# Benchtop cell separator

**Who and why**
- Cell-therapy and blood laboratories must separate small blood volumes without opening the sterile circuit.
- We sell through specialist dealers, who install and service the machine. It is a premium product: reliability comes before cost.

**What it is**
- A benchtop centrifuge that runs an existing single-use kit, controlled from a touchscreen.

**The kit (fixed)**
- Clear 220 ml syringe chamber: 54 mm outside, 50 mm bore, 112 mm stroke, 0.35 kg full. Its foot has a 15° cone, a bead and a 9.2 mm air socket. Its 34 mm head, with the tube on top, must stand still.
- Three stopcocks in a row, 34 mm apart, each needing up to 0.4 N m.
- Outlet line 4.1 mm outside; one Luer pressure line.

**Targets**
- 8,000 rpm.
- Fill and empty at 100 ml/min, with air up to 120 kPa; never above 1.6 bar. Air vents if power fails.
- Read chamber volume within 1 ml; tell red cells from plasma in the outlet line.
- Turn a stopcock 90° within 1 s.
- Access stays locked until standstill, also without power. Standstill within 10 s of a stop.
- Catch and report a burst chamber plus 50 ml of rinse.
- At most 500 mm long, 330 wide and 520 high without the bag pole; at most 18 kg, lifted by hand.
- Hold four 1 kg bags, plus our 10 mm pole with 2 kg hung 100 mm off it.
- Survive a 100 N push on the screen, or on whatever the user grips to load a kit.

**Surroundings**
- Indoor bench, several runs a day, wiped with disinfectant.
- 100–240 V by detachable C13 lead, 170 W; USB and Ethernet.
- IEC 61010-1 and IEC 61010-2-020.

**Making it**
- 300 a year, by an instrument builder with a sheet-metal and machine shop.
- Any moulds must be plain two-part tools without slides. Assembly is by hand.

The designer's answer:

## What the kit and the speed demand

At 8,000 rpm (838 rad/s) the full chamber, taken as a solid cylinder, stores ½ × (½ × 0.35 × 0.027²) × 838² = 45 J. It stands 182 mm tall on a small foot, while its head must not turn. So the machine has to centre the foot, steady the head, bring air in through a spinning shaft and contain a failure.

## A column in front, the screen behind

The chamber must be loaded from above, so the spindle stands upright at the front. The stopcocks follow 184 mm behind it and the screen stands at the rear, leaning back 22.5°. The user sees all three from the column's end.

The motor could sit beside the spindle with a belt. That would lower the column, but belt pull would load the spindle bearings sideways, and the belt wears. A motor in line fits: its tachometer ends 3 mm above the floor pan and the latch tops out at about 349 mm, below the screen's 455 mm.

## Holding the chamber at both ends

The aluminium chuck has a matching 15° cone, which centres the foot without play. Four ball plungers press on the bead. Each gives about 8 N on a 35° slope, so they pull down with 4 × 8 × tan 35° = 22 N. Air at 120 kPa lifts 8 N over the 9.2 mm socket. The remaining 14 N transmits 14 × 0.026 / sin 15° × 0.15 = 0.21 N m at a friction of 0.15, just above the motor's 0.18 N m peak. At 8,000 rpm centrifugal force takes about 1.3 N off each plunger; that leaves 0.16 N m, against the 108 / 838 = 0.13 available there. Slip is to be tested.

A one-piece lid would have to be threaded over the tube on the chamber's head, which a closed kit forbids. Two 10 mm aluminium half covers swing in from the sides instead. The far half has a rigid V that locates the head; a rubber liner in the near half presses the head into it. The covers' 30 mm hole is smaller than the 34 mm head, so the head cannot rise out.

## Spindle, air and drive

Two 6000 bearings, 27 mm apart, carry a stainless axle. Air enters between them, through a lantern ring with two lip seals. Both bearings lie outside that pressurised room, and each seal's leakage has its own way out. The seals run dry at π × 0.012 × 133 = 5 m/s, hence PTFE lips.

The 24 V motor gives 0.12 N m rated, or 100 W at full speed, through a one-to-one coupling. If the three shaft seals take an estimated 5 W each, they use 0.018 N m. The rest serves air drag, the chamber's own seal and acceleration.

The spindle unit stands on three stainless posts and rubber mounts. A sponge collar steadies its top and closes the gap to the case.

## Reading volume and switching the lines

Light crosses the well through two slots to a 120 mm image sensor with 960 pixels. One pixel is 0.125 mm, or 0.25 ml in the 50 mm bore. The sensor covers the piston edge over the whole 112 mm stroke. A clear slotted head on the deck passes red and green light through the outlet line.

Each stopcock needs its own drive. A 42 mm stepper is wider than the 34 mm pitch. A 28 mm planetary gear motor leaves 6 mm between neighbours and gives 0.6 N m against the required 0.4. At 60 rpm, 90° takes 0.25 s.

## Keeping liquid away from power

A gutter under the chuck leads a spill past an optical sensor into a catch tank. The tank, rotation moulded in HDPE, is 100 × 50 mm inside and fills to 57 mm, where its vent's stem ends: 285 ml against the 270 needed. It comes out through a hatch in the side panel. A rim about 4 mm high surrounds the deck opening under the screen, and a sloping steel roof covers the power supply.

## Stopping and staying shut

Cover switches, bolt contacts and the stop key lie in series with two relays. Either relay, when open, connects the motor to a 3.9 ohm resistor, which brakes without power. Springs hold the cover bolts locked; solenoids withdraw them only at standstill. A normally open valve vents the chamber when power goes.

## Steel carries, plastic covers

A structural moulded case would save parts, but its plastic would creep under the screen, the bags and lifting. The loads go into a folded steel floor, bulkhead, rails and rear panel. These are laser-cut and bent, so 300 a year needs no press tools.

The top shell, both screen halves and the neck are injection moulded in ABS V0. A vacuum-formed shell would need a cheaper tool, but would lack the bosses and the cup for the collar. Draft and downward-open side openings let the moulds part without slides; odd holes are drilled afterwards. Spindle pieces, covers and small fittings are turned or milled.

A 4 mm S355 bracket carries the screen. A 100 N push on the top edge, 175 mm above its fold, gives 100 × 175 / (52 × 4² / 6) = 126 MPa.

## Supply, cooling and leads

At its limit the spindle draws 4.5 A. One stopcock adds 0.35, the pump 0.5, air valves 0.24, fan 0.1, and control with computer 0.7. That is 6.4 A from a 6.5 A supply, so only one stopcock may turn at that moment. The relay coils and the drive board's own electronics aren't counted yet; if they need over 0.1 A, the spindle's limit must drop.

An 80 mm fan draws air from floor slots through the bulkhead. At half its free flow of 64 m³/h, 170 W warms the air by 170 / (1.2 × 1,005 × 0.0089) = 16 K. The screen's leads run down its hollow neck. Mains wiring stays low at the rear, and leads to the sprung spindle have slack.

## Assembly and service

Spindle unit, chassis, top and rear are built separately. The spindle goes onto the chassis, the top comes down over it, and the rear closes. Collar, cap, side panels, bench brackets, tank and covers follow. For cleaning, the 56 mm chuck lifts out through the cap's 58 mm opening once its hollow screw is undone.

## Check against the brief

- **Size and mass:** size met; 439 of 500 mm long, 291 of 330 wide over the hooks, 455 of 520 high. The mass is 16.5 kg without the steel sleeve named below; to be weighed with it.
- **Kit fit:** met by the sizes: the 54 mm chamber passes a 58 mm hole, its 9.2 mm socket takes an 8.8 mm nipple, the drives stand 34 mm apart and a 4 mm slot grips the line.
- **8,000 rpm:** to be tested. The spindle's first bending critical speed is estimated above 13,000 rpm; the resonances on the rubber mounts lie below 8,000 and are passed on the way up. The 4.5 A limit gives the motor 24 × 4.5 = 108 W, so the full 0.12 N m at that speed would need 93% efficiency.
- **Air:** the pump gives 4 l/min. A relief valve that opened only at 1.6 bar would let the pressure climb past the limit while it blows off, so this one opens at 1.4 bar, midway between the working pressure and the limit. Flow, peak pressure and venting are to be tested.
- **Volume and line reading:** resolution is 0.25 ml; accuracy and colour recognition are to be tested.
- **Stopcocks:** met, 0.6 N m against 0.4 and about 0.25 s against 1.
- **Locking:** the springs hold the bolts without power; that they open only at standstill is to be tested. An open emergency pin hole would also work while the rotor coasts, so an M3 screw plug closes it in each cover. Its 5 / 0.5 = 10 turns take about 20 s with a hex key, at half a turn a second; against the shaft seals alone, the rotor coasts for an estimated 0.00016 × 838 / 0.018 = 7 s. Turned inward instead, the plug itself presses the bolt down and frees the cover after 3.1 mm, or 3.1 / 0.5 = 6 turns; that takes about 12 s, still longer than the coast. All three times are to be tested. They protect only if the motor no longer drives, so the instructions must have the mains lead pulled before a plug is touched.
- **Standstill in 10 s:** to be tested; estimated under 100 rpm in 4 s.
- **Spill:** capacity met as drawn, about 285 ml against 270. With a 4 mm wall instead of 3 the tank would hold only 98 × 48 × 56 = 263 ml, so its drawing must limit the wall; detection to be tested.
- **Bags and pole:** four hooks are provided. The pole load pulls its upper screw with 20 × 117 / 36 = 65 N. Both are to be proof-loaded.
- **100 N pushes:** the screen bracket sees 126 MPa, which S355 bears, as it yields at 355; its screws in the plastic shell and screen back, and the latch, are to be tested. Unbraced, the machine tips first, at 162 × 114.5 / 339 = 55 N sideways on the latch, or 162 × 114.5 / 455 = 41 N on the screen's top. Feet at the full 330 mm width would still tip at 162 × 165 / 339 = 79 N, so a folded steel bracket under each side holds it to the bench. The dealer fastens each with two M6 screws, which come out again when the machine is moved. At 100 N on the screen one bracket holds (100 × 455 − 162 × 114.5) / 249 = 108 N. Against a backward push there, both together hold at most 100 × 455 / 97 = 469 N; to be proof-loaded.
- **Hand lifting:** possible. Grips that ended at the deck's edge would offer ledges only 4 to 7.5 mm deep, from which 16.5 kg can slip. So they reach as far out as the bag hooks, 22 mm, which adds no width; to be proof-loaded and tried with gloves.
- **Mains and data:** C14 inlet, USB and Ethernet are fitted. At 6.4 A the supply takes 24 × 6.4 / 0.88 = 175 W at 88% efficiency, over the 170 W. It must reach 91%, or the spindle's limit must drop; to be measured. Its order must also name 100–240 V input.
- **Disinfectant:** to be tested on the ABS and the polycarbonate sensor head.
- **Several runs a day:** life isn't shown; an endurance run must set when the dry seals and the bearings are changed.
- **Safety standards:** missed as to containment; the rest is to be tested. The well's 12 mm wall has two optical slots 6 mm wide, closed only by 2 mm plastic windows, and thins to 1.75 mm behind the lock solenoids. Containment must be checked there first. A steel sleeve round the well must back these places and let the well's leads out elsewhere. Its fixing and the leads' new ways are to be worked out, and its thickness is to be found by burst tests, within the just under 1.5 kg still free.
- **Volume and tooling:** 300 a year suits the sheet-metal and machined parts, but is few for injection moulds; these need no slides. Cost is not worked out; the large shell mould is the main fixed expense.

The model that follows still lacks the steel sleeve. It must be in place, and tested along with the relief valve, the plugs, the bench brackets and the grips, before we release the machine.

design.py (build123d, millimetres) builds the pieces and their assembly, and ends with product, the parts list, where each made piece names the folder of its shop programs. Its other words: bodies: what moves as one, the first standing still; joins: how the copies of a body hold; joints: a tree, each at 0 in the pose drawn; stops: copies that meet at the end of a range; cables: drawn only; order: each copy with the way it comes from, and how far; show: about six seconds of the product at work; carries: the load of its use; yearly: how many are made in a year; spec: the ratings, loads, sizes and flows of such a product; drives: what moves each axis; tools: tool points with their payload. Part 1 of 4:

FILE: design.py
"""Benchtop cell separator: a centrifuge with an air-driven syringe chamber, three stopcock drives and a touchscreen.
The origin lies on the bench under the spindle; x runs from the column to the screen."""
import functools
import math

from build123d import *


UP = (Align.CENTER, Align.CENTER, Align.MIN)
DOWN = (Align.CENTER, Align.CENTER, Align.MAX)
SIDES = (-1, 1)
CLEAR = {2.5: 2.9, 3: 3.4, 4: 4.5, 5: 5.5, 6: 6.6}  # clearance holes
PITCH = {2.5: 0.45, 3: 0.5, 4: 0.7, 5: 0.8, 6: 1, 8: 1.25, 10: 1}  # M10 is the fine thread of fluid fittings
CLINCH_HOLE = {3: 4.2, 4: 5.4, 5: 6.4}

# ---- top shell
WALL, DRAFT = 3.5, 0.6
DECK_X, DECK_Z, DECK_R = 220, 311.5, 1000  # the deck is a shallow dome with its summit here
HALF_W, REAR_X, SHELL_BOTTOM = 125.5, 303, 20
FRONT_X, FRONT_LEAN, SHOULDER_R, EDGE_R = -80.5, 6.6, 28, 4.5  # the front meets the bench at FRONT_X
LIP_X, LIP_OUT = (35, 150, 265), 5  # the deck's edge swells out over the grips
COLUMN_R, COLUMN_TOP, COLUMN_BLEND, COLUMN_MOUTH = 79.5, 307, 9, 136
CUP_Z, CUP_HOLE = 301.5, 124  # the column's mouth is a cup for the collar round the well
WEEP_ANGLE, WEEP_D = -142, 4  # the hole under the cap's seam drains that cup
SEAM_Z, SEAM_SLOPE, FRONT_STRIP, SEAM_R, SEAM_GAP = 270, 4, 10.5, 21, 0.7  # the seam round the side panels
GRIP_X, GRIP_RISE, GRIP_T, GRIP_INNER, GRIP_RAMP = (73, 228), 4, 5, 101, 3
SENSOR_X, SENSOR_BOSS_D, SENSOR_Z, SENSOR_BLEND = 108, 46, 323, 3
SENSOR_SCREWS = [(0, -14), (0, 14)]
VALVE_X, VALVE_PITCH = 184, 34
VALVES = [(VALVE_X, k * VALVE_PITCH) for k in (-1, 0, 1)]
PAD_X, PAD_SIZE, PAD_Z = 191, (50, 122), 313
PAD_HOLES, PAD_HOLE = [(173, 52), (204, 40)], (3, 2)  # for the pegs that key the kit
TUBE_GROOVES = [((156, 0), 20, 0), ((159, VALVE_PITCH), 14, 0), ((VALVE_X, 77), 32, 90)]  # middle, length, direction
HOLDER_SCREWS = [(VALVE_X + dx, s * VALVE_PITCH / 2) for s in SIDES for dx in (-9, 9)]
PORT_AT, PORT_Z = (122, 74), 305
RAIL_BOSSES = [(30, 274), (246, 290), (278, 290)]  # x, height of the seat
RAIL_BOSS_Y = 107
VALVE_BOSSES = [(VALVE_X + dx, s * 70) for dx in (-16, 16) for s in SIDES]
VALVE_PLATE_Z = 292
DECK_SCREWS = [(277, s * 48) for s in SIDES]
DECK_SCREW_Z = 304
NECK_WAY_X, NECK_WAY_L, UPSTAND_Z, UPSTAND_T = 284.5, 17, 313.5, 1.5  # the opening under the screen's neck, and the rim round it
FRONT_SCREW_Y, FRONT_SCREW_Z = 80, 28

# ---- screen: u across, v up the glass, w out of it
SCREEN_AT, SCREEN_LEAN = (297.5, 0, 400.5), 22.5
SCREEN = Plane(SCREEN_AT, x_dir=(0, -1, 0), z_dir=(-math.cos(math.radians(SCREEN_LEAN)), 0, math.sin(math.radians(SCREEN_LEAN))))
SCREEN_HALF, SCREEN_BOTTOM, SCREEN_TOP, SCREEN_ARCH, SCREEN_CORNER = 93, -62, 58, 3, 9
BEZEL_DEPTH, SCREEN_DEPTH, SCREEN_WALL = 10, 40, 2.5
WINDOW, DISPLAY = (149, 94), (160, 102, 6)
CASE_SCREWS = [(s * 83.5, v) for s in SIDES for v in (-42, 38)]
NECK_W, NECK_TOP, NECK_FOOT, NECK_R = -22, (70, 23), (82, 28), 7  # middle; sections at the housing and under the deck; their corners
NOTCH_PLAY, NOTCH_LEAN = 0.3, 3  # the neck's notch in the screen's back; the mould shuts along its leaning sides
NECK_RIM = -53  # the neck ends inside the housing, well above its floor, so what runs off the screen stays outside it
TONGUE_W, TONGUE_HALF, TONGUE_TOP, BRACKET_T = -28, 26, 49, 4  # the bracket inside the neck
TONGUE_SCREWS = [(s * 17, v) for s in SIDES for v in (-42, 42)]
SCREEN_WEEPS = [(s * 70, -57.5) for s in SIDES]  # at the housing's lowest edge, below the neck's rim
SCREEN_VENTS = [(s * (32 + 6 * k), 45) for s in SIDES for k in range(8)]  # the fan draws air through them and down the neck
COMPUTER, COMPUTER_W = (100, 72), -22  # pico-ITX
COMPUTER_SCREWS = [(su * 46, sv * 32) for su in SIDES for sv in SIDES]
STOP_KEY_U, STOP_KEY_W, STOP_KEY = 36, -28, (52, 12)

# ---- cap, covers and latch
CAP_R, CAP_Z, CAP_T, CAP_HOLE = 80, 309, 10, 58
COVER_R, COVER_Z, COVER_T, COVER_HOLE, COVER_FLAT = 47, 319.1, 10, 30, 44.5
PIVOT_X, KNUCKLE_R, COVER_SWING = 38, 6.5, 50
HEAD_POCKET, HEAD_ROOM, HEAD_VEE = 35.2, 6, (45, 135)  # bore and depth round the chamber's head, and the directions of the two flats that centre it
LINER, LINER_BACK, LINER_SEAT, LINER_SQUEEZE = (13, 4), -21.5, (18, 4.2), 0.8  # width and thickness of the rubber, its back, and its pocket
PAD_D, PAD_ANGLE, PAD_SQUEEZE = 6, 255, 0.7  # a pad of the same rubber beside the hold-down screw
HOLD_AT = (-41, 0)  # a shoulder screw under the latch holds the covers' front down
HOLD_L, HOLD_HEAD, HOLD_LAND, HOLD_LEAD = 17, (10, 3), 6.4, 1.5  # its shoulder, its head
SCOOPS, SCOOP = [(0, s * CAP_HOLE / 2) for s in SIDES], (24, 8)  # room for two fingers beside the chamber's head, under the covers
COLLAR = (138, 88, 10)
STOP_RADIUS, STOP_ANGLE, STOP_PAST, STOP_PIN, STOP_IN = 18, 105, 1, (5, 20), 7  # stop pins, from the pivot
LATCH_AT, CATCH_AT, THUMB_AT, LATCH_SWING = (-37, -9), (-37, 7), (-52, 6), 45
LATCH_HUB, LATCH_H, LATCH_PLATE = 15, 20, 4
LATCH_LIFT = 1.5  # only the hub reaches down to the covers, so a far half that rides on its bolt passes under the hook

# ---- side panels and hooks
PANEL_Y, PANEL_T, PANEL_REAR, PANEL_FOOT = 121.5, 2, 296, (-49, 256)
HOOKS = [(24, 247), (216, 256)]  # x, z
HOOK_ROSE, HOOK_PEG, HOOK_OUT = 25, 8, 22
REACH = PANEL_Y + PANEL_T + HOOK_OUT  # the grips and the bench brackets reach as far out as the hooks
HATCH_AT, HATCH, HATCH_WAY, HATCH_SCREW = (17, 77), (140, 104), (114, 92), 64  # the catch tank comes out through the left panel

# ---- chassis
SHEET = 2  # bend radius = thickness
FLOOR_Z, REAR_PANEL_X, BULKHEAD_X, BULKHEAD_TOP = 12, 294, 100, 230
FLOOR_TOP = FLOOR_Z + SHEET
FEET = [(x, s * 106) for x in (-60, 276) for s in SIDES]
BENCH_X, BENCH_L, BENCH_FOLD, BENCH_GAP = 187.5, 121, 113, 1  # bench brackets: middle, length, first fold, and height over the bench
BENCH_HOLES = (52.5, 45)  # from the middle: the side panel's screws, and the screws in the bench
FLANGE_Y, FLANGE_END = 108, 99  # screw line and inner edge of the lengthwise flanges
BOARD_X, BOARD_Y, BOARD_TOP, BOARD_EDGE, BOARD_T = 110, 58, 222, 5, 1.6
DRIVE_SIZE, CONTROL_SIZE = (100, 120), (100, 100)
AIR_Z = 112.5  # the air hose runs level to the spindle
GROMMETS = [(0, AIR_Z), (-32, 48)]  # y, z: air hose, motor leads
TANK_AT, TANK, TANK_WALL, TANK_R = (17, 88), (106, 56, 68), 3, 6  # the well drains into it
TANK_INLET, TANK_VENT, TANK_HOLE, DRAIN_HOSE = (54, 76), (-15, 95), 12, 8
TANK_PEGS, PEG_L = [(-20, 57), (60, 57), (-39, 88), (73, 88)], 16
SHIELD_Z, SHIELD, SHIELD_FALL = 58, (168, 106, 16), 5  # roof over the supply: height of its fold; width, length and foot; slope
BRAKE_AT, BRAKE_HOLES = (8, 78), [(s * 10, s * 9) for s in SIDES]  # y, z of the brake resistor on the bulkhead
SUPPLY_AT, PUMP_AT, MANIFOLD_AT, EARTH_AT = (238, 0), (142, -62), (128, 48), (225, 100)
BOND_AT, BOND_SCREW = (52, 30), (50, 12)  # earth strap from the floor to the sprung spindle unit
SUPPLY_HOLES = [(SUPPLY_AT[0] + a * 38.5, SUPPLY_AT[1] + b * 58.5) for a in SIDES for b in SIDES]
PUMP_HOLES = [(a * 22, b * 30) for a in SIDES for b in SIDES]
PUMP_MOUNT_H = 10
FAN_AT, INLET_AT, POLE_AT = (-30, 170), (72, 92), (104, 205)  # y, z on the rear panel; the bag pole passes 6 beside the screen
JACKS = {"USB": (42, 222), "Ethernet": (42, 192)}
JACK_SCREW, JACK_HOLE = 15, {"USB": (15, 8), "Ethernet": (16, 14)}
POLE_BLOCK, POLE_D, POLE_OUT, POLE_SCREW = (26, 24, 60), 10, 17, 18

# ---- spindle unit, heights above the bench
MOTOR_Z, MOTOR_D, MOTOR_L, MOTOR_PCD, MOTOR_BOSS = 67, 42, 42, 30, 18
HOUSING_Z, HOUSING_R, HOUSING_ROOM, COUPLING_ROOM = 73, 30, 40, 21
SUPPORT_Z, SUPPORT_TOP, SUPPORT_R, SUPPORT_FLAT = 91, 132, 60, 58.5
BEARING_Z, BEARING = (94, 121), (10, 26, 8)  # 6000, sealed
AIR_SEAL, AIR_ROOM, WEEP_Z = (12, 22, 6), 4, (104, 121)  # two seals between the bearings close the room for the air; what passes either runs out at its WEEP_Z
SEAL_Z, SEAL = 130.2, (10, 22, 5)  # lip up, it keeps a spill off the upper bearing
AXLE_Z, COUPLING_Z, CHUCK_Z, CHUCK_FLOOR, CHAMBER_Z = (83, 144.5), 72.5, 137, 146.5, 147.2
TAPER_Z, TAPER_R, TAPER_ANGLE = 154, 25.5, 15  # small end and half angle of the cone that seats the chamber
PLUNGER, PLUNGER_BALL, PLUNGER_STROKE = (5, 12), 3, 0.9
PLUNGER_Z, PLUNGER_R, PLUNGER_IN, BEAD_ANGLE = 149.5, 15.8, 0.3, 35  # the plungers' noses; how far the seated chamber's bead presses their balls in, and its slope
WELL_R, WELL_BORE, WELL_PCD, WELL_FLAT = 45, 66, 78, 42
POST_D, POST_PCD, POST_Z = 12, 100, 34
STRIP_Z, STRIP, STRIP_SCREW, STRIP_GAP = 217, (26, 150), 70, 3
WELL_SLOT, WELL_WINDOW = (6, 122), (14, 130, 2)
GUTTER, LEAK_AT, LEAK_Z = (25, 12, 126), (0, 26), 110  # radius, width and floor of the gutter under the chuck; its outlet, and the seat of the leak sensor below that
DRAIN_Z, DRAIN_D, DRAIN_FALL = 121.4, 6, 8  # the drain leaves beside the sensor's prism, and falls outward
LOCK_D, LOCK_L, LOCK_NOSE, LOCK_BOLT, LOCK_STROKE, LOCK_PCD = 16, 45, 8, 4, 4, 86
REED_D, REED_L, REED_RISE, REED_SLOT = 8, 20, 6, (5, 24)  # the reed switches reach up into the cap; their leads lie in open slots
LOCK_ANGLES, REED_ANGLES, CAP_ANGLES = (-120, 120), (-145, 145), (-165, -60, 60, 165)
CHAMBER_BORE, CHAMBER_OD, STROKE, HEAD_D, SOCKET_D = 50, 54, 112, 34, 9.2  # 220 ml
PISTON_LOW, HEAD_PLAY = 160, 0.8  # the piston's lower edge when the chamber is full; room over the head for the chamber's scatter in length
PIVOT_D, PIVOT_L = 5, 18

# ---- stopcock drives and deck fittings
BUSH_D, BUSH_FLANGE, PIN_D, PIN_TOP = 14, 20, 9, 321
PIN_Z, PIN_HUB, PIN_SET, PIN_SLOT = 295, 13, 300.5, (2.5, 4)
GEAR_PCD, GEAR_BOSS = 22, 16
HOLDER, HOLDER_EAR, HOLDER_JAW, HOLDER_SLOT = (26, 10, 16.5), 4, 8.8, 5.2
ROW_D, ROW_Z = 6, 326  # the tube that joins the kit's three stopcocks
HOME_X, HOME_Z, HOME_BOARD, HOME_STANDOFF, HOME_MAGNET = 162, 302.5, (30, 84), 6, (3, 2)
HOME_HOLES = [(4, s * VALVE_PITCH / 2) for s in SIDES]
SENSOR_HEAD, SENSOR_SLOT = (41, 15), (4, 6.5)  # slot for 4.1 kit tube
EYE_X, EYE_Y, EYE_Z = 9.8, 6.5, 10.5  # two beams cross the slot on the tube's axis
SENSOR_EYES = [(a * EYE_X, b * EYE_Y) for a in SIDES for b in SIDES]
HOOD_POST, HOOD_BORE, HOOD_SLIT, HOOD_TOP = 7, 5, 1.5, 11.8

# ---- manifold: across, along, high
MANIFOLD, GALLERY_X, GALLERY_Z, PUMP_PORT_Z, VALVE_SCREW = (36, 76, 20), 6, 13, 5, 13
STATIONS = [-25.5, -8.5, 8.5, 25.5]  # suction valve, pressure valve, vent valve, sensor tap
MANIFOLD_SCREWS = [(13, 25.5), (-13, -17)]

# ---- sockets on the boards: place from each board's middle, JST series and ways. Only leads that may change places share a size
DRIVE_PLUGS = {"supply": (-28, -52), "spindle": (-3, -52), "pump": (17, -52, "XH", 2), "valves": (31, -52, "XH", 6), "brake": (-43, 29, "VH", 2), "fan": (-44, 41, "XH", 3), "link": (43, 16, "PH", 4),
               "stopcock 1": (-33, 53, "EH", 2), "stopcock 2": (-21, 53, "EH", 3), "stopcock 3": (-8, 53, "EH", 4),
               "near lock": (7, 53, "PH", 5), "far lock": (21, 53, "PH", 5), "stop key": (33, 53, "ZH", 2), "near switch": (43, 42, "PH", 2), "far switch": (43, 32, "PH", 2)}
CONTROL_PLUGS = {"link": (-43, 6, "PH", 4), "home": (-43, 26, "XH", 5), "encoder 1": (-29, 43, "ZH", 4), "encoder 2": (-14, 43, "ZH", 5), "encoder 3": (1, 43, "ZH", 6), "computer": (16, 43, "XH", 4),
                 "line": (31, 43, "PH", 6), "emitter": (43, 26, "EH", 5), "receiver": (43, 8, "PH", 7), "tacho": (-22, -42, "PH", 3), "leak": (-34, -42, "ZH", 3), "air": (8, -35), "fluid": (28, -35)}
STRIP_PLUG, SENSOR_PLUG, HOME_PLUG = (8.5, 48), (0, 0), (-10, 0)
STRIP_LAMPS = [8 * (k - 7.5) for k in range(16)]
IMAGE_SENSOR = (8, 124, 2.4)  # 960 pixels on 120 mm, over the piston's whole stroke: 0.25 ml a pixel


def polar(radius, angle, centre=(0, 0)):
    return (centre[0] + radius * math.cos(math.radians(angle)), centre[1] + radius * math.sin(math.radians(angle)))


def tan(angle):
    return math.tan(math.radians(angle))


def front_x(z):
    return FRONT_X + z * tan(FRONT_LEAN)


def seam_z(x):
    return SEAM_Z + x * tan(SEAM_SLOPE)


def deck_z(x, y):
    return DECK_Z - DECK_R + math.sqrt(DECK_R ** 2 - (x - DECK_X) ** 2 - y ** 2)


FRONT = Plane((FRONT_X, 0, 0), x_dir=(0, -1, 0), z_dir=(-1, 0, tan(FRONT_LEAN)))


def post(at, d, z0, z1, draft=0.0, mode=Mode.ADD):
    """A round boss or hole at each point, d across at z0 and widening toward z1 by the draft."""
    far = d / 2 + abs(z1 - z0) * tan(draft)
    low, high = (d / 2, far) if z1 > z0 else (far, d / 2)
    with Locations(*[(x, y, min(z0, z1)) for x, y in at]):
        if draft:
            Cone(low, high, abs(z1 - z0), align=UP, mode=mode)
        else:
            Cylinder(d / 2, abs(z1 - z0), align=UP, mode=mode)


def bore(at, d, z0, z1, draft=0.0):
    post(at, d, z0, z1, draft, Mode.SUBTRACT)


def block(x, y, z, mode=Mode.ADD):
    """A box between two values of x, of y and of z."""
    with Locations((sum(x) / 2, sum(y) / 2, sum(z) / 2)):
        Box(abs(x[1] - x[0]), abs(y[1] - y[0]), abs(z[1] - z[0]), mode=mode)


def turned(profile, mode=Mode.ADD):
    """Revolves a list of (radius, z) about z; a third number rounds that corner."""
    with BuildSketch(Plane.XZ) as section:
        Polygon(*[p[:2] for p in profile], align=None)
        for p in profile:
            if len(p) == 3:
                fillet(section.vertices().sort_by_distance((p[0], p[1], 0))[0], p[2])
    revolve(section.sketch, Axis.Z, mode=mode)


ORIGIN = [(0, 0)]
X, Y, Z = Vector(1, 0, 0), Vector(0, 1, 0), Vector(0, 0, 1)


def facing(point, way):
    """A place whose z axis points that way: a screw's head lies on that side."""
    return Location(Plane(point, z_dir=way))


def under(places, depth):
    """The far side of what each screw passes through: the seat of its nut."""
    return [p * Location((0, 0, -depth), (180, 0, 0)) for p in places]


def drill(places, d, depth):
    with Locations(*places):
        Cylinder(d / 2, depth, align=DOWN, mode=Mode.SUBTRACT)


def blind(places, d, depth):
    """A blind hole that ends in the drill's point."""
    drill(places, d, depth)
    with Locations(*under(places, depth)):
        Cone(d / 2, 0, d / 2 * tan(20), align=UP, mode=Mode.SUBTRACT)


def tapped(places, d, depth):
    """A blind thread, with the tap drill three pitches deeper."""
    drill(places, d, depth)
    blind(places, d - PITCH[d], depth + 3 * PITCH[d])


def on(points, z, way=Z):
    return [facing((x, y, z), way) for x, y in points]


def circle_of(pcd, angles):
    return [polar(pcd / 2, a) for a in angles]


def flange(a, b, out, up, t, length, angle=90):
    """Folds a flange from the edge a-b of a sheet's outer face: it leaves toward out and turns toward up."""
    a, b = Vector(a), Vector(b)
    along = (b - a).normalized()
    out = (out - along * out.dot(along)).normalized()
    inner, outer = polar(t, angle - 90, (0, 2 * t)), polar(2 * t, angle - 90, (0, 2 * t))
    with BuildSketch(Plane(a, x_dir=out, z_dir=out.cross(up))) as section:
        with BuildLine():
            RadiusArc((0, 0), outer, -2 * t)
            Polyline(outer, polar(length, angle, outer), polar(length, angle, inner), inner)
            RadiusArc(inner, (0, t), t)
            Line((0, t), (0, 0))
        make_face()
    extrude(section.sketch, amount=(b - a).length, dir=along)


def round_corner(sketch, point, radius):
    fillet(sketch.vertices().sort_by_distance((*point, 0))[0], radius)


# ======================================================================== where the screws go, but for the hooks and the deck's screws
DIAGONALS = (45, 135, 225, 315)
FRONT_SCREWS = [facing((front_x(FRONT_SCREW_Z), s * FRONT_SCREW_Y, FRONT_SCREW_Z), FRONT.z_dir) for s in SIDES]
FOOT_SCREWS = on(FEET, FLOOR_Z, -Z)
PANEL_SCREWS = on([(x, s * FLANGE_Y) for s in SIDES for x in (-42, 135, 240)], FLOOR_Z - PANEL_T, -Z)
HATCH_SCREWS = [facing((HATCH_AT[0] + s * HATCH_SCREW, PANEL_Y + 2 * PANEL_T, HATCH_AT[1]), Y) for s in SIDES]
BULKHEAD_SCREWS = on([(BULKHEAD_X - 12, y) for y in (-90, 0, 90)], FLOOR_Z, -Z)
RAIL_SCREWS = on([(BULKHEAD_X - 12, s * FLANGE_Y) for s in SIDES], BULKHEAD_TOP - SHEET, -Z)
REAR_LOW_SCREWS = [facing((REAR_PANEL_X + SHEET, y, 26), X) for y in (-95, 0, 95)]
REAR_HIGH_SCREWS = [facing((REAR_PANEL_X + SHEET, s * FLANGE_Y, z), X) for s in SIDES for z in (248, 268)]
HOOK_PLACES = [facing((x, s * (PANEL_Y + PANEL_T), z), Y * s) for s in SIDES for x, z in HOOKS]
GRIP_MID = sum(GRIP_X) / 2
GRIP_PLANE = Location((GRIP_MID, 0, seam_z(GRIP_MID) + GRIP_RISE), (0, -SEAM_SLOPE, 0))
GRIP_HOLES = [(-55, -FLANGE_Y), (55, -FLANGE_Y)]
GRIP_PLACES = [GRIP_PLANE * Location((0, 0, 0), (0, 0, a)) for a in (0, 180)]
GRIP_SCREWS = [g * p for g in GRIP_PLACES for p in on(GRIP_HOLES, GRIP_T)]
SHELL_FRONT_SCREWS = on([(RAIL_BOSSES[0][0], s * RAIL_BOSS_Y) for s in SIDES], RAIL_BOSSES[0][1] - SHEET, -Z)
BRACKET_Z = RAIL_BOSSES[1][1] - SHEET - BRACKET_T
SHELL_REAR_SCREWS = on([(x, s * RAIL_BOSS_Y) for s in SIDES for x, _ in RAIL_BOSSES[1:]], BRACKET_Z, -Z)
WING_X = (RAIL_BOSSES[1][0] - 8, RAIL_BOSSES[2][0] + 8)  # where the screen's bracket lies under the rails
VALVE_PLATE_SCREWS = on(VALVE_BOSSES, VALVE_PLATE_Z, -Z)
GEAR_SCREWS = on([polar(GEAR_PCD / 2, a, v) for v in VALVES for a in DIAGONALS], VALVE_PLATE_Z + SHEET)
POSTS = circle_of(POST_PCD, (60, 180, 300))
HOUSING_HOLES, WELL_HOLES, MOTOR_HOLES = circle_of(51, DIAGONALS), circle_of(WELL_PCD, DIAGONALS), circle_of(MOTOR_PCD, (0, 90, 180, 270))
CAP_HOLES, REEDS, LOCKS = circle_of(WELL_PCD, CAP_ANGLES), circle_of(WELL_PCD, REED_ANGLES), circle_of(LOCK_PCD, LOCK_ANGLES)
PIVOT = (PIVOT_X, 0)
STOP_PINS = [polar(STOP_RADIUS, s * STOP_ANGLE, PIVOT) for s in SIDES]
LATCH_STOP = polar(11, 0, LATCH_AT)
COVER_TOP = COVER_Z + COVER_T
PUMP_FEET = [(PUMP_AT[0] + x, PUMP_AT[1] + y) for x, y in PUMP_HOLES]
MANIFOLD_PLACE = Location((*MANIFOLD_AT, FLOOR_TOP))
MANIFOLD_FEET = [(MANIFOLD_AT[0] + x, MANIFOLD_AT[1] + y) for x, y in MANIFOLD_SCREWS]
AIR_VALVE_HOLES = [(s * VALVE_SCREW, y) for y in STATIONS[:3] for s in SIDES]
DRIVE_BOARD, CONTROL_BOARD = (Location(Plane((BOARD_X, s * BOARD_Y, BOARD_TOP - size[1] / 2), x_dir=Y, z_dir=X)) for s, size in zip(SIDES, (DRIVE_SIZE, CONTROL_SIZE)))
DRIVE_HOLES, CONTROL_HOLES = ([(a * (wide / 2 - BOARD_EDGE), b * (high / 2 - BOARD_EDGE)) for a in SIDES for b in SIDES] for wide, high in (DRIVE_SIZE, CONTROL_SIZE))
STANDOFFS = [board * p for board, holes in ((DRIVE_BOARD, DRIVE_HOLES), (CONTROL_BOARD, CONTROL_HOLES)) for p in on(holes, BULKHEAD_X - BOARD_X)]
STRIPS = [Location(Plane((0, s * (WELL_FLAT + STRIP_GAP + BOARD_T), STRIP_Z), x_dir=X * s, z_dir=Y * -s)) for s in SIDES]  # emitter, receiver
STRIP_HOLES = [(0, s * STRIP_SCREW) for s in SIDES]
STRIP_SCREWS = [strip * p for strip in STRIPS for p in on(STRIP_HOLES, 0, -Z)]
STOP_KEY_HOLE = facing((STOP_KEY_U, SCREEN_TOP + 5, STOP_KEY_W), Y)
STOP_KEY_WAY = 8  # passes the key's plug
WEEP_HOLE = facing((*polar(COLUMN_R + 0.5, WEEP_ANGLE), CUP_Z + WEEP_D / 2 + 0.2), (*polar(1, WEEP_ANGLE), 0))
WEEP_L, SPOUT_D = WALL + 2, 9
SPOUT = polar(COLUMN_R - WALL - SPOUT_D / 2, WEEP_ANGLE)  # a bay of the cup that reaches the weep hole
BRAKE_PLACE = Location(Plane((BULKHEAD_X + SHEET, *BRAKE_AT), x_dir=Y, z_dir=X))
BRAKE_SEATS = [BRAKE_PLACE * p for p in on(BRAKE_HOLES, 0)]
HOME_PLACE = Location((HOME_X, 0, VALVE_PLATE_Z + HOME_STANDOFF))
HOME_STANDOFFS = [HOME_PLACE * p for p in on(HOME_HOLES, -HOME_STANDOFF)]


def rear(at, depth=0.0, way=X):
    """A place on the rear panel, that far in from its outside, with its y axis up."""
    return Location(Plane((REAR_PANEL_X + SHEET - depth, *at), x_dir=Z.cross(way), z_dir=way))


FAN_SCREWS = [rear((FAN_AT[0] + a * 35.75, FAN_AT[1] + b * 35.75)) for a in SIDES for b in SIDES]
INLET_SCREWS = [rear((INLET_AT[0] + s * 20, INLET_AT[1])) for s in SIDES]
JACK_SCREWS = [rear((y + s * JACK_SCREW, z)) for y, z in JACKS.values() for s in SIDES]
SHIELD_SCREWS = [rear((s * 60, SHIELD_Z - SHIELD[2] / 2)) for s in SIDES]
POLE_SCREWS = [rear((POLE_AT[0], POLE_AT[1] + s * POLE_SCREW), SHEET, -X) for s in SIDES]


# ======================================================================== top shell
def deck_plan(z, inset):
    """The case seen from above, at height z."""
    grow = (300 - z) * tan(DRAFT) - inset
    y, rear = HALF_W + grow, REAR_X + grow
    with BuildSketch(Plane.XY.offset(z)) as plan:
        with BuildLine():
            for s in SIDES:
                Line((-120, s * y), (LIP_X[0], s * y))
                Spline((LIP_X[0], s * y), (LIP_X[1], s * (y + LIP_OUT)), (LIP_X[2], s * y), tangents=((1, 0), (1, 0)))
                Line((LIP_X[2], s * y), (rear, s * y))
            Line((-120, -y), (-120, y))
            Line((rear, -y), (rear, y))
        make_face()
        fillet(plan.vertices().group_by(Axis.X)[-1], EDGE_R + 1.5 - inset)
    return plan.sketch


@functools.cache
def case_body(inset):
    """The solid case, inset from its skin: dome, leaning front, shoulder, column, sensor boss and valve pad."""
    with BuildPart() as body:
        loft([deck_plan(-20, inset), deck_plan(330, inset)], ruled=True)
        with Locations((DECK_X, 0, DECK_Z - DECK_R)):
            Sphere(DECK_R - inset, rotation=(90, 0, 0), mode=Mode.INTERSECT)
        split(bisect_by=FRONT.offset(-inset), keep=Keep.BOTTOM)
        fillet(body.edges().sort_by_distance((-50, 0, 285))[0], SHOULDER_R - inset)
        skin = [f for f in body.faces() if f.normal_at().Z > 0.05]
        rim = [e for f in skin for e in f.edges() if sum(e in g.edges() for g in skin) == 1 and e.center().Z > 0]
        fillet(rim, EDGE_R - inset)
        post(ORIGIN, 2 * (COLUMN_R - inset - 32 * tan(DRAFT)), COLUMN_TOP + 32, -20, DRAFT)
        column = max(body.faces().filter_by(GeomType.CONE), key=lambda f: f.area)
        fillet([e for e in column.edges() if -19 < e.center().Z and e.bounding_box().max.Z < 330], COLUMN_BLEND + inset)
        bore(ORIGIN, 2 * COLUMN_R + 24, COLUMN_TOP - inset, 345)
        block((-150, 350), (-150, 150), (-30, SHELL_BOTTOM - 2 * inset), Mode.SUBTRACT)
        post([(SENSOR_X, 0)], SENSOR_BOSS_D - 1.5 - 2 * inset, SENSOR_Z - inset, 290, 2)
        boss = body.faces().filter_by(GeomType.CONE).sort_by_distance((SENSOR_X, 0, SENSOR_Z))[0]
        fillet([edge for edge in boss.edges() if edge.bounding_box().max.Z < DECK_Z], SENSOR_BLEND + inset)
        with BuildSketch(Plane.XY.offset(PAD_Z - inset)) as pad:
            with Locations((PAD_X, 0)):
                RectangleRounded(PAD_SIZE[0] - 2 - 2 * inset, PAD_SIZE[1] - 2 - 2 * inset, 6 - inset)
        extrude(pad.sketch, amount=-10, taper=-15)
        if not inset:
            fillet(body.edges().group_by(Axis.Z)[-1], 1.5)
            post([PORT_AT], 15, PORT_Z, PORT_Z - 5, 5)
    return body.part


def side_outline(gap, top):
    """Corners of the side opening from the top of its front edge, over the grip, to just behind it."""
    x = lambda z: front_x(z) + FRONT_STRIP + gap
    corner = x(seam_z(x(SEAM_Z)) - gap)
    a, b = GRIP_X[0] - 0.5, GRIP_X[1] + 0.5
    return [(corner, seam_z(corner) - gap), (a - GRIP_RAMP, seam_z(a - GRIP_RAMP) - gap), (a, seam_z(a) + top), (b, seam_z(b) + top), (b + GRIP_RAMP, seam_z(b + GRIP_RAMP) - gap)]


def side_opening(rear):
    """The opening for a side panel, from the bench up to the seam and back to x = rear."""
    with BuildSketch(Plane.XZ) as opening:
        corners = side_outline(0, GRIP_RISE + GRIP_T + 0.3)
        Polygon((front_x(0) + FRONT_STRIP, 0), (rear, 0), (rear, seam_z(rear)), *corners[::-1], align=None)
        fillet(opening.vertices().sort_by_distance((*corners[0], 0))[0], SEAM_R)
    return opening.sketch


def neck_way(z, grow):
    """The opening in the deck under the screen's neck."""
    with BuildSketch(Plane.XY.offset(z)) as way:
        with Locations((NECK_WAY_X, 0)):
            RectangleRounded(NECK_WAY_L + 2 * grow, 2 * (TONGUE_HALF + 2 + grow), 2 + grow)
    return way.sketch


def cup():
    bore(ORIGIN, COLUMN_MOUTH, CUP_Z, COLUMN_TOP + 1, 2)
    bore([SPOUT], SPOUT_D, CUP_Z, COLUMN_TOP + 1, 2)


@functools.cache
def case_outside():
    """The solid case with the cup of its column, and the upstand, tube grooves and recesses of its deck."""
    with BuildPart() as case:
        add(case_body(0))
        extrude(neck_way(UPSTAND_Z, UPSTAND_T), amount=-6, taper=-1)
        for (x, y), length, angle in TUBE_GROOVES:
            with BuildSketch(Plane.XY.offset(deck_z(x, y) - 1.3)) as groove:
                with Locations((x, y)):
                    SlotOverall(length, 3.5, rotation=angle)
            extrude(groove.sketch, amount=2.5, taper=-15, mode=Mode.SUBTRACT)
        bore(DECK_SCREWS, 6.2, DECK_SCREW_Z, DECK_Z, 1)
        bore(PAD_HOLES, PAD_HOLE[0], PAD_Z - PAD_HOLE[1], PAD_Z, 1)
        cup()
    return case.part


@functools.cache
def shell_moulding():
    """The top shell as it leaves the mould."""
    with BuildPart() as shell:
        add(case_outside())
        add(case_body(WALL), mode=Mode.SUBTRACT)
        for s in SIDES:
            extrude(side_opening(320).moved(Location((0, s * 125, 0))), amount=15, both=True, mode=Mode.SUBTRACT)
        with BuildSketch(Plane.XZ) as back:
            Polygon((280, 0), (320, 0), (320, seam_z(320)), (280, seam_z(280)), align=None)
        extrude(back.sketch, amount=120, both=True, mode=Mode.SUBTRACT)
        post(ORIGIN, COLUMN_MOUTH + 2 * WALL, CUP_Z - WALL, COLUMN_TOP - 2, 2)  # the cup
        post([SPOUT], SPOUT_D + 4, CUP_Z - 3, COLUMN_TOP - 2, 2)
        cup()
        bore(ORIGIN, CUP_HOLE, CUP_Z, CUP_Z - WALL - 1, 2)
        seats = [(x, s * RAIL_BOSS_Y, z) for x, z in RAIL_BOSSES for s in SIDES] + [(x, y, VALVE_PLATE_Z + 2) for x, y in VALVE_BOSSES]
        for x, y, z in seats:  # bosses for M4 inserts
            post([(x, y)], 10, z, deck_z(x, y) - 2, 1)
            bore([(x, y)], 5, z, deck_z(x, y) - WALL, -0.55)
        for x, y in DECK_SCREWS:
            post([(x, y)], 9, RAIL_BOSSES[1][1] - SHEET, deck_z(x, y) - WALL + 0.5, 1)
        bore(DECK_SCREWS, 6.2, DECK_SCREW_Z, DECK_Z, 1)
        bore(DECK_SCREWS, CLEAR[3], DECK_SCREW_Z, 280, 0.6)
        post(HOLDER_SCREWS, 6.5, PAD_Z - 9, PAD_Z - 2, 1)
        bore(HOLDER_SCREWS, 2.3, PAD_Z, PAD_Z - 9)
        post([PORT_AT], 17, PORT_Z - 6, PORT_Z - 2.5, 2)
        bore([PORT_AT], 8.3, PORT_Z, PORT_Z - 7, 0.6)
        bore([(SENSOR_X + x, y) for x, y in SENSOR_SCREWS], CLEAR[3], SENSOR_Z, SENSOR_Z - WALL)
        with BuildSketch(Plane.XY.offset(SENSOR_Z)) as windows:  # for the two eye hoods
            with Locations(*[(SENSOR_X + s * EYE_X, 0) for s in SIDES]):
                SlotCenterToCenter(2 * EYE_Y, HOOD_POST + 0.6, rotation=90)
        extrude(windows.sketch, amount=-5, taper=-1, mode=Mode.SUBTRACT)
        extrude(neck_way(UPSTAND_Z, 0), amount=-15, taper=-1, mode=Mode.SUBTRACT)
    return shell.part


@functools.cache
def make_top_shell():
    with BuildPart() as shell:
        add(shell_moulding())
        bore(VALVES, BUSH_D, PAD_Z, PAD_Z - WALL)
        drill(FRONT_SCREWS, CLEAR[4], WALL)
        drill([WEEP_HOLE], WEEP_D, WEEP_L)
    return shell.part


# ======================================================================== screen
def screen_outline(w, inset):
    """The housing's outline at depth w; both halves draw in from their joint."""
    less = inset + abs(w + BEZEL_DEPTH) * tan(1)
    u, low, high = SCREEN_HALF - less, SCREEN_BOTTOM + less, SCREEN_TOP - less
    with BuildSketch(Plane.XY.offset(w)) as outline:
        with BuildLine():
            Polyline((-u, high), (-u, low), (u, low), (u, high))
            ThreePointArc((u, high), (0, high + SCREEN_ARCH), (-u, high))
        make_face()
        fillet(outline.vertices(), SCREEN_CORNER - less)
    return outline.sketch


@functools.cache
def screen_body(face, inset):
    """Half of the housing as a solid, from the joint to the face at that depth."""
    end = face + math.copysign(inset, -BEZEL_DEPTH - face)
    with BuildPart() as body:
        loft([screen_outline(-BEZEL_DEPTH, inset), screen_outline(end, inset)], ruled=True)
        fillet(body.edges().group_by(Axis.Z)[-1 if face == 0 else 0], (5.5 if face == 0 else 4) - inset)
    return body.part


@functools.cache
def bezel_outside():
    with BuildPart() as bezel:
        add(screen_body(0, 0))
        with BuildSketch(Plane.XY.offset(-SCREEN_WALL)) as window:
            RectangleRounded(*WINDOW, 1)
        extrude(window.sketch, amount=SCREEN_WALL, taper=-10, mode=Mode.SUBTRACT)
    return bezel.part


@functools.cache
def make_screen_bezel():
    with BuildPart() as bezel:
        add(bezel_outside())
        add(screen_body(0, SCREEN_WALL), mode=Mode.SUBTRACT)
        post(CASE_SCREWS, 6, -BEZEL_DEPTH, -SCREEN_WALL + 0.5, 1)
        bore(CASE_SCREWS, 2.3, -BEZEL_DEPTH, -SCREEN_WALL)
    return bezel.part


def screw_wells():
    bore(CASE_SCREWS, 6.1, -BEZEL_DEPTH - 3, -SCREEN_DEPTH, 0.6)


@functools.cache
def back_outside():
    with BuildPart() as back:
        add(screen_body(-SCREEN_DEPTH, 0))
        screw_wells()
    return back.part


def neck_notch():
    """The notch in the housing's floor through which the neck rises."""
    u, w = NECK_TOP[0] / 2 + NOTCH_PLAY, NECK_W - NECK_TOP[1] / 2 - NOTCH_PLAY
    mouth = u + (-BEZEL_DEPTH - w) * tan(NOTCH_LEAN)
    with BuildSketch(Plane.XZ) as notch:
        Polygon((-u, w), (u, w), (mouth, -BEZEL_DEPTH), (-mouth, -BEZEL_DEPTH), align=None)
        fillet(notch.vertices().group_by(Axis.Y)[0], NECK_R)
    return notch.sketch.moved(Location((0, SCREEN_BOTTOM, 0)))


@functools.cache
def back_moulding():
    floor = -SCREEN_DEPTH + SCREEN_WALL
    with BuildPart() as back:
        add(screen_body(-SCREEN_DEPTH, 0))
        add(screen_body(-SCREEN_DEPTH, SCREEN_WALL), mode=Mode.SUBTRACT)
        extrude(neck_notch(), amount=5, both=True, mode=Mode.SUBTRACT)
        for at, top in ((TONGUE_SCREWS, TONGUE_W), (COMPUTER_SCREWS, COMPUTER_W)):
            post(at, 6, top, floor - 0.5, 1)
            bore(at, 2.35, top, floor, -0.55)
        post(CASE_SCREWS, 9.6, -BEZEL_DEPTH, floor - 0.5, 0.6)  # screw wells
        for u, v in CASE_SCREWS:
            with BuildSketch(Plane.XY.offset(-BEZEL_DEPTH)) as web:
                with Locations((u + math.copysign(5.7, u), v)):
                    Rectangle(3.4, 1.2)
            extrude(web.sketch, amount=floor + 0.5 + BEZEL_DEPTH, taper=-0.6)
        screw_wells()
        with BuildSketch(Plane.XY.offset(-SCREEN_DEPTH)):
            with Locations(*SCREEN_VENTS):
                SlotOverall(14, 2.5, rotation=90)
        extrude(amount=SCREEN_WALL, mode=Mode.SUBTRACT)
        with BuildSketch(Plane.XY.offset(-SCREEN_DEPTH)):
            with Locations(*SCREEN_WEEPS):
                SlotOverall(10, 2.5)
        extrude(amount=2 * SCREEN_WALL, mode=Mode.SUBTRACT)
        bore(CASE_SCREWS, 3.2, -BEZEL_DEPTH, -BEZEL_DEPTH - 3)
    return back.part


@functools.cache
def make_screen_back():
    with BuildPart() as back:
        add(back_moulding())
        drill([STOP_KEY_HOLE], STOP_KEY_WAY, 10)  # for the stop key's lead
    return back.part


@functools.cache
def make_stop_key():
    with BuildPart() as key:
        add(screen_body(-SCREEN_DEPTH, -1))
        add(screen_body(-SCREEN_DEPTH, -0.02), mode=Mode.SUBTRACT)
        with BuildSketch(Plane.XZ.offset(-SCREEN_TOP)) as outline:
            with Locations((STOP_KEY_U, STOP_KEY_W)):
                SlotOverall(*STOP_KEY)
        extrude(outline.sketch, amount=8, both=True, mode=Mode.INTERSECT)
    return key.part


NECK_V, NECK_FLARE = (-102, -88, -76, SCREEN_BOTTOM, NECK_RIM), (1.25, 0.6, 0.22, 0, -0.08)


@functools.cache
def neck_body(inset):
    """The neck as a solid about the screen's v axis, flaring toward the deck."""
    sections = []
    for v, share in zip(NECK_V, NECK_FLARE):
        with BuildSketch(Plane((0, v, NECK_W), x_dir=(1, 0, 0), z_dir=(0, 1, 0))) as section:
            RectangleRounded(*[a + share * (b - a) - 2 * inset for a, b in zip(NECK_TOP, NECK_FOOT)], NECK_R - inset)
        sections.append(section.sketch)
    with BuildPart() as body:
        loft(sections)
    return body.part


@functools.cache
def make_screen_neck():
    with BuildPart() as neck:
        add(neck_body(0))
        add(neck_body(2), mode=Mode.SUBTRACT)
        with Locations(SCREEN.location.inverse() * Location((DECK_X, 0, DECK_Z - DECK_R), (90, 0, 0))):
            Sphere(DECK_R + 0.03, mode=Mode.SUBTRACT)
    return neck.part


# ======================================================================== side panels, grips and hooks
@functools.cache
def make_right_panel():
    y, bend = -PANEL_Y - PANEL_T, FLOOR_Z + PANEL_T
    with BuildPart() as panel:
        with BuildSketch(Plane.XZ.offset(PANEL_Y)) as outline:
            top = side_outline(SEAM_GAP, GRIP_RISE - 0.5)
            nose, heel = (front_x(22) + FRONT_STRIP + SEAM_GAP, 22), (PANEL_REAR, 19)
            Polygon(nose, (PANEL_FOOT[0], bend), (PANEL_FOOT[1], bend), heel, (PANEL_REAR, seam_z(PANEL_REAR) - SEAM_GAP), *top[::-1], align=None)
            round_corner(outline, top[0], SEAM_R - SEAM_GAP)
            for corner in (nose, heel):
                round_corner(outline, corner, 2)
        extrude(amount=PANEL_T)
        flange((PANEL_FOOT[0], y, bend), (PANEL_FOOT[1], y, bend), -Z, Y, PANEL_T, PANEL_Y - PANEL_T - FLANGE_END)
        drill(HOOK_PLACES[:2], CLEAR[5], PANEL_T)
        drill(PANEL_SCREWS[:3], CLEAR[4], PANEL_T)
    return panel.part


HATCH_PLANE = Plane((HATCH_AT[0], PANEL_Y + PANEL_T, HATCH_AT[1]), x_dir=-X, z_dir=Y)


@functools.cache
def make_left_panel():
    with BuildPart() as panel:
        add(mirror(make_right_panel(), Plane.XZ, mode=Mode.PRIVATE))
        with BuildSketch(HATCH_PLANE):
            RectangleRounded(*HATCH_WAY, 4)
        extrude(amount=-PANEL_T, mode=Mode.SUBTRACT)
        drill(HATCH_SCREWS, CLINCH_HOLE[4], 2 * PANEL_T)
    return panel.part


@functools.cache
def make_tank_hatch():
    with BuildPart() as hatch:
        with BuildSketch():
            RectangleRounded(*HATCH, 6)
        extrude(amount=PANEL_T)
        bore([(s * HATCH_SCREW, 0) for s in SIDES], CLEAR[4], 0, PANEL_T)
    return hatch.part


BENCH_PLACES = [Location((BENCH_X, 0, 0), (0, 0, a)) for a in (0, 180)]


@functools.cache
def make_bench_bracket():
    """It holds the machine down. It stands just clear of the bench, so that its two M6 screws press the rubber feet down."""
    top, half = FLOOR_Z - PANEL_T, BENCH_L / 2
    inner, low = -BENCH_FOLD - SHEET, BENCH_GAP + 2 * SHEET
    with BuildPart() as bracket:
        block((-half, half), (-BENCH_FOLD, -FLANGE_END), (top - SHEET, top))
        flange((-half, -BENCH_FOLD, top), (half, -BENCH_FOLD, top), -Y, -Z, SHEET, top - 2 * SHEET - low)
        flange((-half, inner, low), (half, inner, low), -Z, -Y, SHEET, REACH - BENCH_FOLD - 3 * SHEET)
        fillet(bracket.edges().filter_by(Axis.Z).group_by(Axis.Y)[0], 6)
        bore([(s * BENCH_HOLES[0], -FLANGE_Y) for s in SIDES], CLEAR[4], top - SHEET, top)
        bore([(s * BENCH_HOLES[1], HOOK_OUT / 2 - REACH) for s in SIDES], CLEAR[6], BENCH_GAP, BENCH_GAP + SHEET)
    return bracket.part


@functools.cache
def make_grip():
    half = (GRIP_X[1] - GRIP_X[0]) / 2 - 0.5
    with BuildPart() as grip:
        with BuildSketch() as outline:
            Polygon((-half, -REACH), (half, -REACH), (half, -GRIP_INNER), (-half, -GRIP_INNER), align=None)
            fillet(outline.vertices().group_by(Axis.Y)[0], 10)
            fillet(outline.vertices().group_by(Axis.Y)[-1], 2)
        extrude(amount=GRIP_T)
        bore(GRIP_HOLES, CLEAR[4], 0, GRIP_T)
    return grip.part


HOOK_STUD = 10
HOOK_PEG_SIDE = [(0, HOOK_OUT), (4.3, HOOK_OUT), (5.3, HOOK_OUT - 1), (5.3, HOOK_OUT - 3), (HOOK_PEG / 2, HOOK_OUT - 6), (HOOK_PEG / 2, 3.5, 1.5), (HOOK_ROSE / 2 - 1, 3.5), (HOOK_ROSE / 2, 2.5), (HOOK_ROSE / 2, 0)]


def relief(d):
    """Depth of a thread's relief."""
    return round(0.7 * PITCH[d], 1)


def stud(d, shoulder, tip):
    """A threaded end from its shoulder to its tip: relief, thread, chamfer."""
    way, r, less = math.copysign(1, tip - shoulder), d / 2, relief(d)
    return [(r - less, shoulder), (r - less, shoulder + way * 2), (r, shoulder + way * 2), (r, tip - way * less), (r - less, tip), (0, tip)]


@functools.cache
def make_hook():
    with BuildPart() as hook:
        turned(HOOK_PEG_SIDE + stud(5, 0, -HOOK_STUD))  # M5 stud
    return hook.part


# ======================================================================== cap, covers and latch
CAP_PROFILE = [(CAP_HOLE / 2, CAP_Z - 2), (WELL_BORE / 2 - 0.6, CAP_Z - 2), (WELL_BORE / 2 - 0.1, CAP_Z - 1.5), (WELL_BORE / 2 - 0.1, CAP_Z), (CAP_R, CAP_Z), (CAP_R, CAP_Z + CAP_T, 3),
               (CAP_HOLE / 2 + 1, CAP_Z + CAP_T), (CAP_HOLE / 2, CAP_Z + CAP_T - 1)]
CAP_SINK = 9.4


@functools.cache
def make_well_cap():
    top = CAP_Z + CAP_T
    with BuildPart() as cap:
        turned(CAP_PROFILE)
        with Locations(*on(CAP_HOLES, top)):  # under the covers
            CounterSinkHole(CLEAR[4] / 2, CAP_SINK / 2, CAP_T, 90)
        bore([PIVOT, HOLD_AT], PIVOT_D, CAP_Z, top)
        bore(LOCKS, LOCK_NOSE, CAP_Z, top)  # tapped for the two locks
        bore(STOP_PINS, STOP_PIN[0], CAP_Z, top)
        blind(on(REEDS, CAP_Z, -Z), REED_D + 0.2, REED_RISE)
        bore(SCOOPS, SCOOP[0], top - SCOOP[1], top)
    return cap.part


@functools.cache
def make_well_collar():
    """Closed-cell sponge, pressed 25% between the cap and the column's cup. It keeps spills out of the case, and steadies the well with some 25 N/mm."""
    with BuildPart() as collar:
        with BuildSketch():
            Circle(COLLAR[0] / 2)
            Circle(COLLAR[1] / 2, mode=Mode.SUBTRACT)
            with Locations(*LOCKS):
                Circle(LOCK_D / 2 - 0.5, mode=Mode.SUBTRACT)
        extrude(amount=COLLAR[2])
    return collar.part


def cover_outline(side, knuckle):
    """A cover half from above: the level that carries its knuckle, or the level that clears the other's."""
    with BuildSketch() as outline:
        Circle(COVER_R)
        heel = polar(30, side * (COVER_SWING + 10), (PIVOT_X, side * 0.1))
        Polygon(*[(-60, side * 0.1), (PIVOT_X, side * 0.1), heel, (60, side * 60), (-60, side * 60)][::side], align=None, mode=Mode.INTERSECT)
        with Locations((COVER_FLAT + 10, 0)):
            Rectangle(20, 60, mode=Mode.SUBTRACT)
        Circle(COVER_HOLE / 2, mode=Mode.SUBTRACT)
        with Locations(PIVOT):
            Circle(KNUCKLE_R if knuckle else KNUCKLE_R + 0.3, mode=Mode.ADD if knuckle else Mode.SUBTRACT)
        corners = outline.vertices().sort_by_distance((PIVOT_X - KNUCKLE_R, 0, 0))[:1]
        if knuckle:
            corners += outline.vertices().sort_by_distance((*polar(KNUCKLE_R, side * (COVER_SWING + 10), PIVOT), 0))[:1]
        fillet(corners, 2.2 if knuckle else 2.6)
    return outline.sketch


def stop_groove(side):
    """Start, end and width of the arc in which the stop pin runs. It ends the opening; a shut half lies on the hold-down screw."""
    return side * (STOP_ANGLE - STOP_PAST), side * (STOP_ANGLE + COVER_SWING), STOP_PIN[0] + 0.1


COVER_BEVEL, COVER_POCKET, PIVOT_HEAD = (4, 30), 3.5, (8, 2)
PIVOT_SEAT, HOLD_SEAT, HOLD_D, HOLD_SLOT = CAP_Z + PIVOT_L - 0.1, CAP_Z + HOLD_L - 0.1, PIVOT_D - 0.04, PIVOT_D + 0.4
HOLD_SLOTS = [HOLD_AT, (HOLD_AT[0], (HOLD_D - HOLD_SLOT) / 2)]  # the far half bears on the screw, and so puts its V on the spindle's axis
PAD_AT = polar((HOLD_D + PAD_D) / 2 - PAD_SQUEEZE, PAD_ANGLE, HOLD_AT)
LOCK_POCKET, LOCK_RELEASE = (LOCK_BOLT + 0.5, LOCK_STROKE + 0.2), (3, 5)  # the latter: thread and length of the plug in the release hole
PLUG_Z = COVER_TOP - 0.9  # the plug's top lies below the cover's bevel
LOCK_RAMP_AT, LOCK_RAMP = (PIVOT_X - math.dist(PIVOT, LOCKS[0]), 0), 5  # where a closing cover meets its bolt


def head_pocket(side):
    """The room for the chamber's head; in the far half, two flats make a V that fits it."""
    with BuildSketch() as pocket:
        Circle(HEAD_POCKET / 2)
        if side > 0:
            for angle in HEAD_VEE:
                with Locations(polar(HEAD_D / 2 + 1, angle)):
                    Rectangle(2, 12, rotation=angle, mode=Mode.SUBTRACT)
            fillet([v for v in pocket.vertices() if v.Y > 1], 6)
    return pocket.sketch


def liner_seat():
    with BuildSketch() as seat:
        with Locations((0, LINER_BACK)):
            RectangleRounded(LINER_SEAT[0], 10, 2.2, align=(Align.CENTER, Align.MIN))
    return seat.sketch

def cover_half(side):
    """The near half (-1) has the lower knuckle, the far half (1) the upper."""
    k, middle = SIDES.index(side), COVER_Z + COVER_T / 2
    with BuildPart() as cover:
        level = (COVER_Z, middle + 0.05)[k]
        extrude(cover_outline(side, False).moved(Location((0, 0, COVER_Z))), amount=COVER_T, dir=Z)
        extrude(cover_outline(side, True).moved(Location((0, 0, level))), amount=COVER_T / 2 - 0.05, dir=Z)
        turned([(COVER_R - COVER_BEVEL[0], COVER_TOP), (COVER_R + 1, COVER_TOP - (COVER_BEVEL[0] + 1) * tan(COVER_BEVEL[1])), (COVER_R + 1, COVER_TOP)], Mode.SUBTRACT)
        bore([PIVOT], PIVOT_D, COVER_Z, COVER_TOP)
        extrude(head_pocket(side).moved(Location((0, 0, COVER_Z))), amount=HEAD_ROOM, dir=Z, mode=Mode.SUBTRACT)
        bore([HOLD_SLOTS[k]], HOLD_SLOT, COVER_Z, COVER_TOP)  # each half slides under the head of the hold-down screw
        bore([HOLD_AT], HOLD_HEAD[0] + 0.4, HOLD_SEAT, COVER_TOP)
        start, end, width = stop_groove(side)
        with BuildSketch(Plane.XY.offset(COVER_Z)) as groove:
            SlotArc(Edge.make_three_point_arc(*[polar(STOP_RADIUS, a, PIVOT) for a in (start, (start + end) / 2, end)]), width)
        extrude(groove.sketch, amount=COVER_POCKET, dir=Z, mode=Mode.SUBTRACT)
        bore([LOCKS[k]], LOCK_POCKET[0], COVER_Z, COVER_Z + LOCK_POCKET[1])  # for the lock bolt
        bore([LOCKS[k]], LOCK_RELEASE[0], COVER_Z, COVER_TOP)  # tapped for the plug; without power, a 2 mm pin pushed in here in its stead frees the cover
        with Locations((*LOCK_RAMP_AT, COVER_Z)):  # pushes the bolt down as the cover shuts
            Cone(LOCK_RAMP, 0, LOCK_RAMP, align=UP, mode=Mode.SUBTRACT)
        bore([REEDS[k]], 6.05, COVER_Z, COVER_Z + 3.1)  # for the magnet
        if side < 0:
            extrude(liner_seat().moved(Location((0, 0, COVER_Z))), amount=LINER_SEAT[1], dir=Z, mode=Mode.SUBTRACT)
            bore([PAD_AT], PAD_D, COVER_Z, COVER_Z + LINER_SEAT[1])
            bore([LATCH_AT], 4, COVER_Z, COVER_TOP)
            bore([LATCH_STOP], 2.97, COVER_Z, COVER_TOP)
        else:
            bore([CATCH_AT], 4, COVER_Z, COVER_TOP)
            bore([PIVOT], PIVOT_HEAD[0] + 0.4, PIVOT_SEAT, COVER_TOP)
    return cover.part


@functools.cache
def make_near_cover():
    return cover_half(-1)


@functools.cache
def make_far_cover():
    return cover_half(1)


@functools.cache
def make_head_liner():
    """It presses the chamber's head into the far half's V with 34 N, and keeps the rotary seal's housing from turning with 0.4 N m."""
    with BuildPart() as liner:
        with BuildSketch():
            with Locations((0, LINER_BACK)):
                Rectangle(LINER[0], 10, align=(Align.CENTER, Align.MIN))
            with Locations((0, LINER_SQUEEZE)):
                Circle(HEAD_D / 2, mode=Mode.SUBTRACT)
        extrude(amount=LINER[1])
    return liner.part


@functools.cache
def make_cover_pad():
    """It pushes the near half off the hold-down screw with 8 N, so that the latch draws the far half onto that screw without play."""
    with BuildPart() as pad:
        post(ORIGIN, PAD_D, 0, LINER[1])
    return pad.part


HOLD_STUD, SCREW_SLOT = 9, (1, 1.2)
HOLD_TOP = HOLD_L + HOLD_HEAD[1]
HOLD_SIDE = [(HOLD_D / 2, 0), (HOLD_D / 2, HOLD_L), (HOLD_LAND / 2, HOLD_L), (HOLD_HEAD[0] / 2, HOLD_L + HOLD_LEAD), (HOLD_HEAD[0] / 2, HOLD_TOP - 0.3), (HOLD_HEAD[0] / 2 - 0.3, HOLD_TOP)]


def screw_slot(top):
    block((-6, 6), (-SCREW_SLOT[0] / 2, SCREW_SLOT[0] / 2), (top - SCREW_SLOT[1], top), Mode.SUBTRACT)


@functools.cache
def make_hold_down_screw():
    """A cover that rides on its bolt stands up to 1.1 high here; the cone under the head draws it down as it shuts."""
    with BuildPart() as screw:
        turned([(0, HOLD_TOP), *HOLD_SIDE[::-1], *stud(4, 0, -HOLD_STUD)])
        screw_slot(HOLD_TOP)
    return screw.part


LATCH_PAST = 5  # overtravel of the hook; its slot is concentric, so the covers' pull doesn't turn it
THUMB = (THUMB_AT[0] - LATCH_AT[0], THUMB_AT[1] - LATCH_AT[1])
CATCH_R, CATCH_D, THUMB_D, THUMB_H, LATCH_SEAT = CATCH_AT[1] - LATCH_AT[1], 5, 12, 17, PIVOT_L - 0.6
HOOK_TIP, HOOK_DWELL, HOOK_GATHER = 62, 87, 3.5  # the ramp runs between these angles; lightly shut covers stand 1.6 apart, and 17 N on the wing draws them together


def latch_outline(plate):
    """The latch from above: its hub and thumb wing; with plate, also the hook and the stop finger."""
    angle, flank = math.degrees(math.atan2(THUMB[1], THUMB[0])), CATCH_R + (CATCH_D + 0.1) / 2
    mouth = flank + HOOK_GATHER
    with BuildSketch() as outline:
        Circle(LATCH_HUB / 2)
        with Locations(THUMB):
            Circle(THUMB_D / 2)
        with Locations((THUMB[0] / 2, THUMB[1] / 2)):
            Rectangle(math.hypot(*THUMB), 8, rotation=angle)
        if plate:
            with BuildLine():
                Polyline(polar(CATCH_R + 6, angle), (0, 0), polar(mouth + 3, HOOK_TIP))
                ThreePointArc(polar(mouth + 3, HOOK_TIP), polar(CATCH_R + 7, 90), polar(CATCH_R + 6, angle))
            make_face()
            finger = -LATCH_SWING - math.degrees(math.asin(3.5 / 11))
            with Locations(polar(6, finger)):
                SlotCenterToCenter(12, 4, rotation=finger)
        hollow = [v for v in outline.vertices() if not plate or math.hypot(v.X, v.Y) < LATCH_HUB / 2 + 0.1 or abs(math.dist((v.X, v.Y), THUMB) - THUMB_D / 2) < 0.01]
        fillet([v for v in hollow if corner_at(outline, v)], 3.2 if not plate else 2.2)
        if plate:
            SlotArc(Edge.make_three_point_arc(*[polar(CATCH_R, a) for a in (90 + LATCH_PAST, HOOK_DWELL, HOOK_TIP - 5)]), CATCH_D + 0.1, mode=Mode.SUBTRACT)
            Polygon(polar(CATCH_R, HOOK_TIP - 5), polar(mouth, HOOK_TIP), polar(flank, HOOK_DWELL), polar(CATCH_R, HOOK_DWELL), align=None, mode=Mode.SUBTRACT)  # ramp that draws the covers shut
            round_corner(outline, polar(mouth + 3, HOOK_TIP), 1)
    return outline.sketch


def corner_at(sketch, vertex):
    ways = [e.tangent_at(t) for e in sketch.edges() for t in (0, 1) if (e.position_at(t) - Vector(vertex)).length < 1e-4]
    return len(ways) == 2 and ways[0].cross(ways[1]).length > 0.05


@functools.cache
def make_latch():
    with BuildPart() as latch:
        for plate, top in ((False, THUMB_H), (True, LATCH_PLATE)):
            extrude(latch_outline(plate).moved(Location((0, 0, LATCH_LIFT))), amount=top - LATCH_LIFT, dir=Z)
        post(ORIGIN, LATCH_HUB, 0, LATCH_H)
        bore(ORIGIN, PIVOT_D, 0, LATCH_H)
        bore(ORIGIN, 10.5, LATCH_SEAT, LATCH_H)
    return latch.part


CATCH_TOP = [(0, 6), (CATCH_D / 2 - 0.5, 6), (CATCH_D / 2, 5.5), (CATCH_D / 2, 0)]


@functools.cache
def make_catch_pin():
    with BuildPart() as pin:
        turned(CATCH_TOP + stud(4, 0, -8))
        screw_slot(6)
    return pin.part
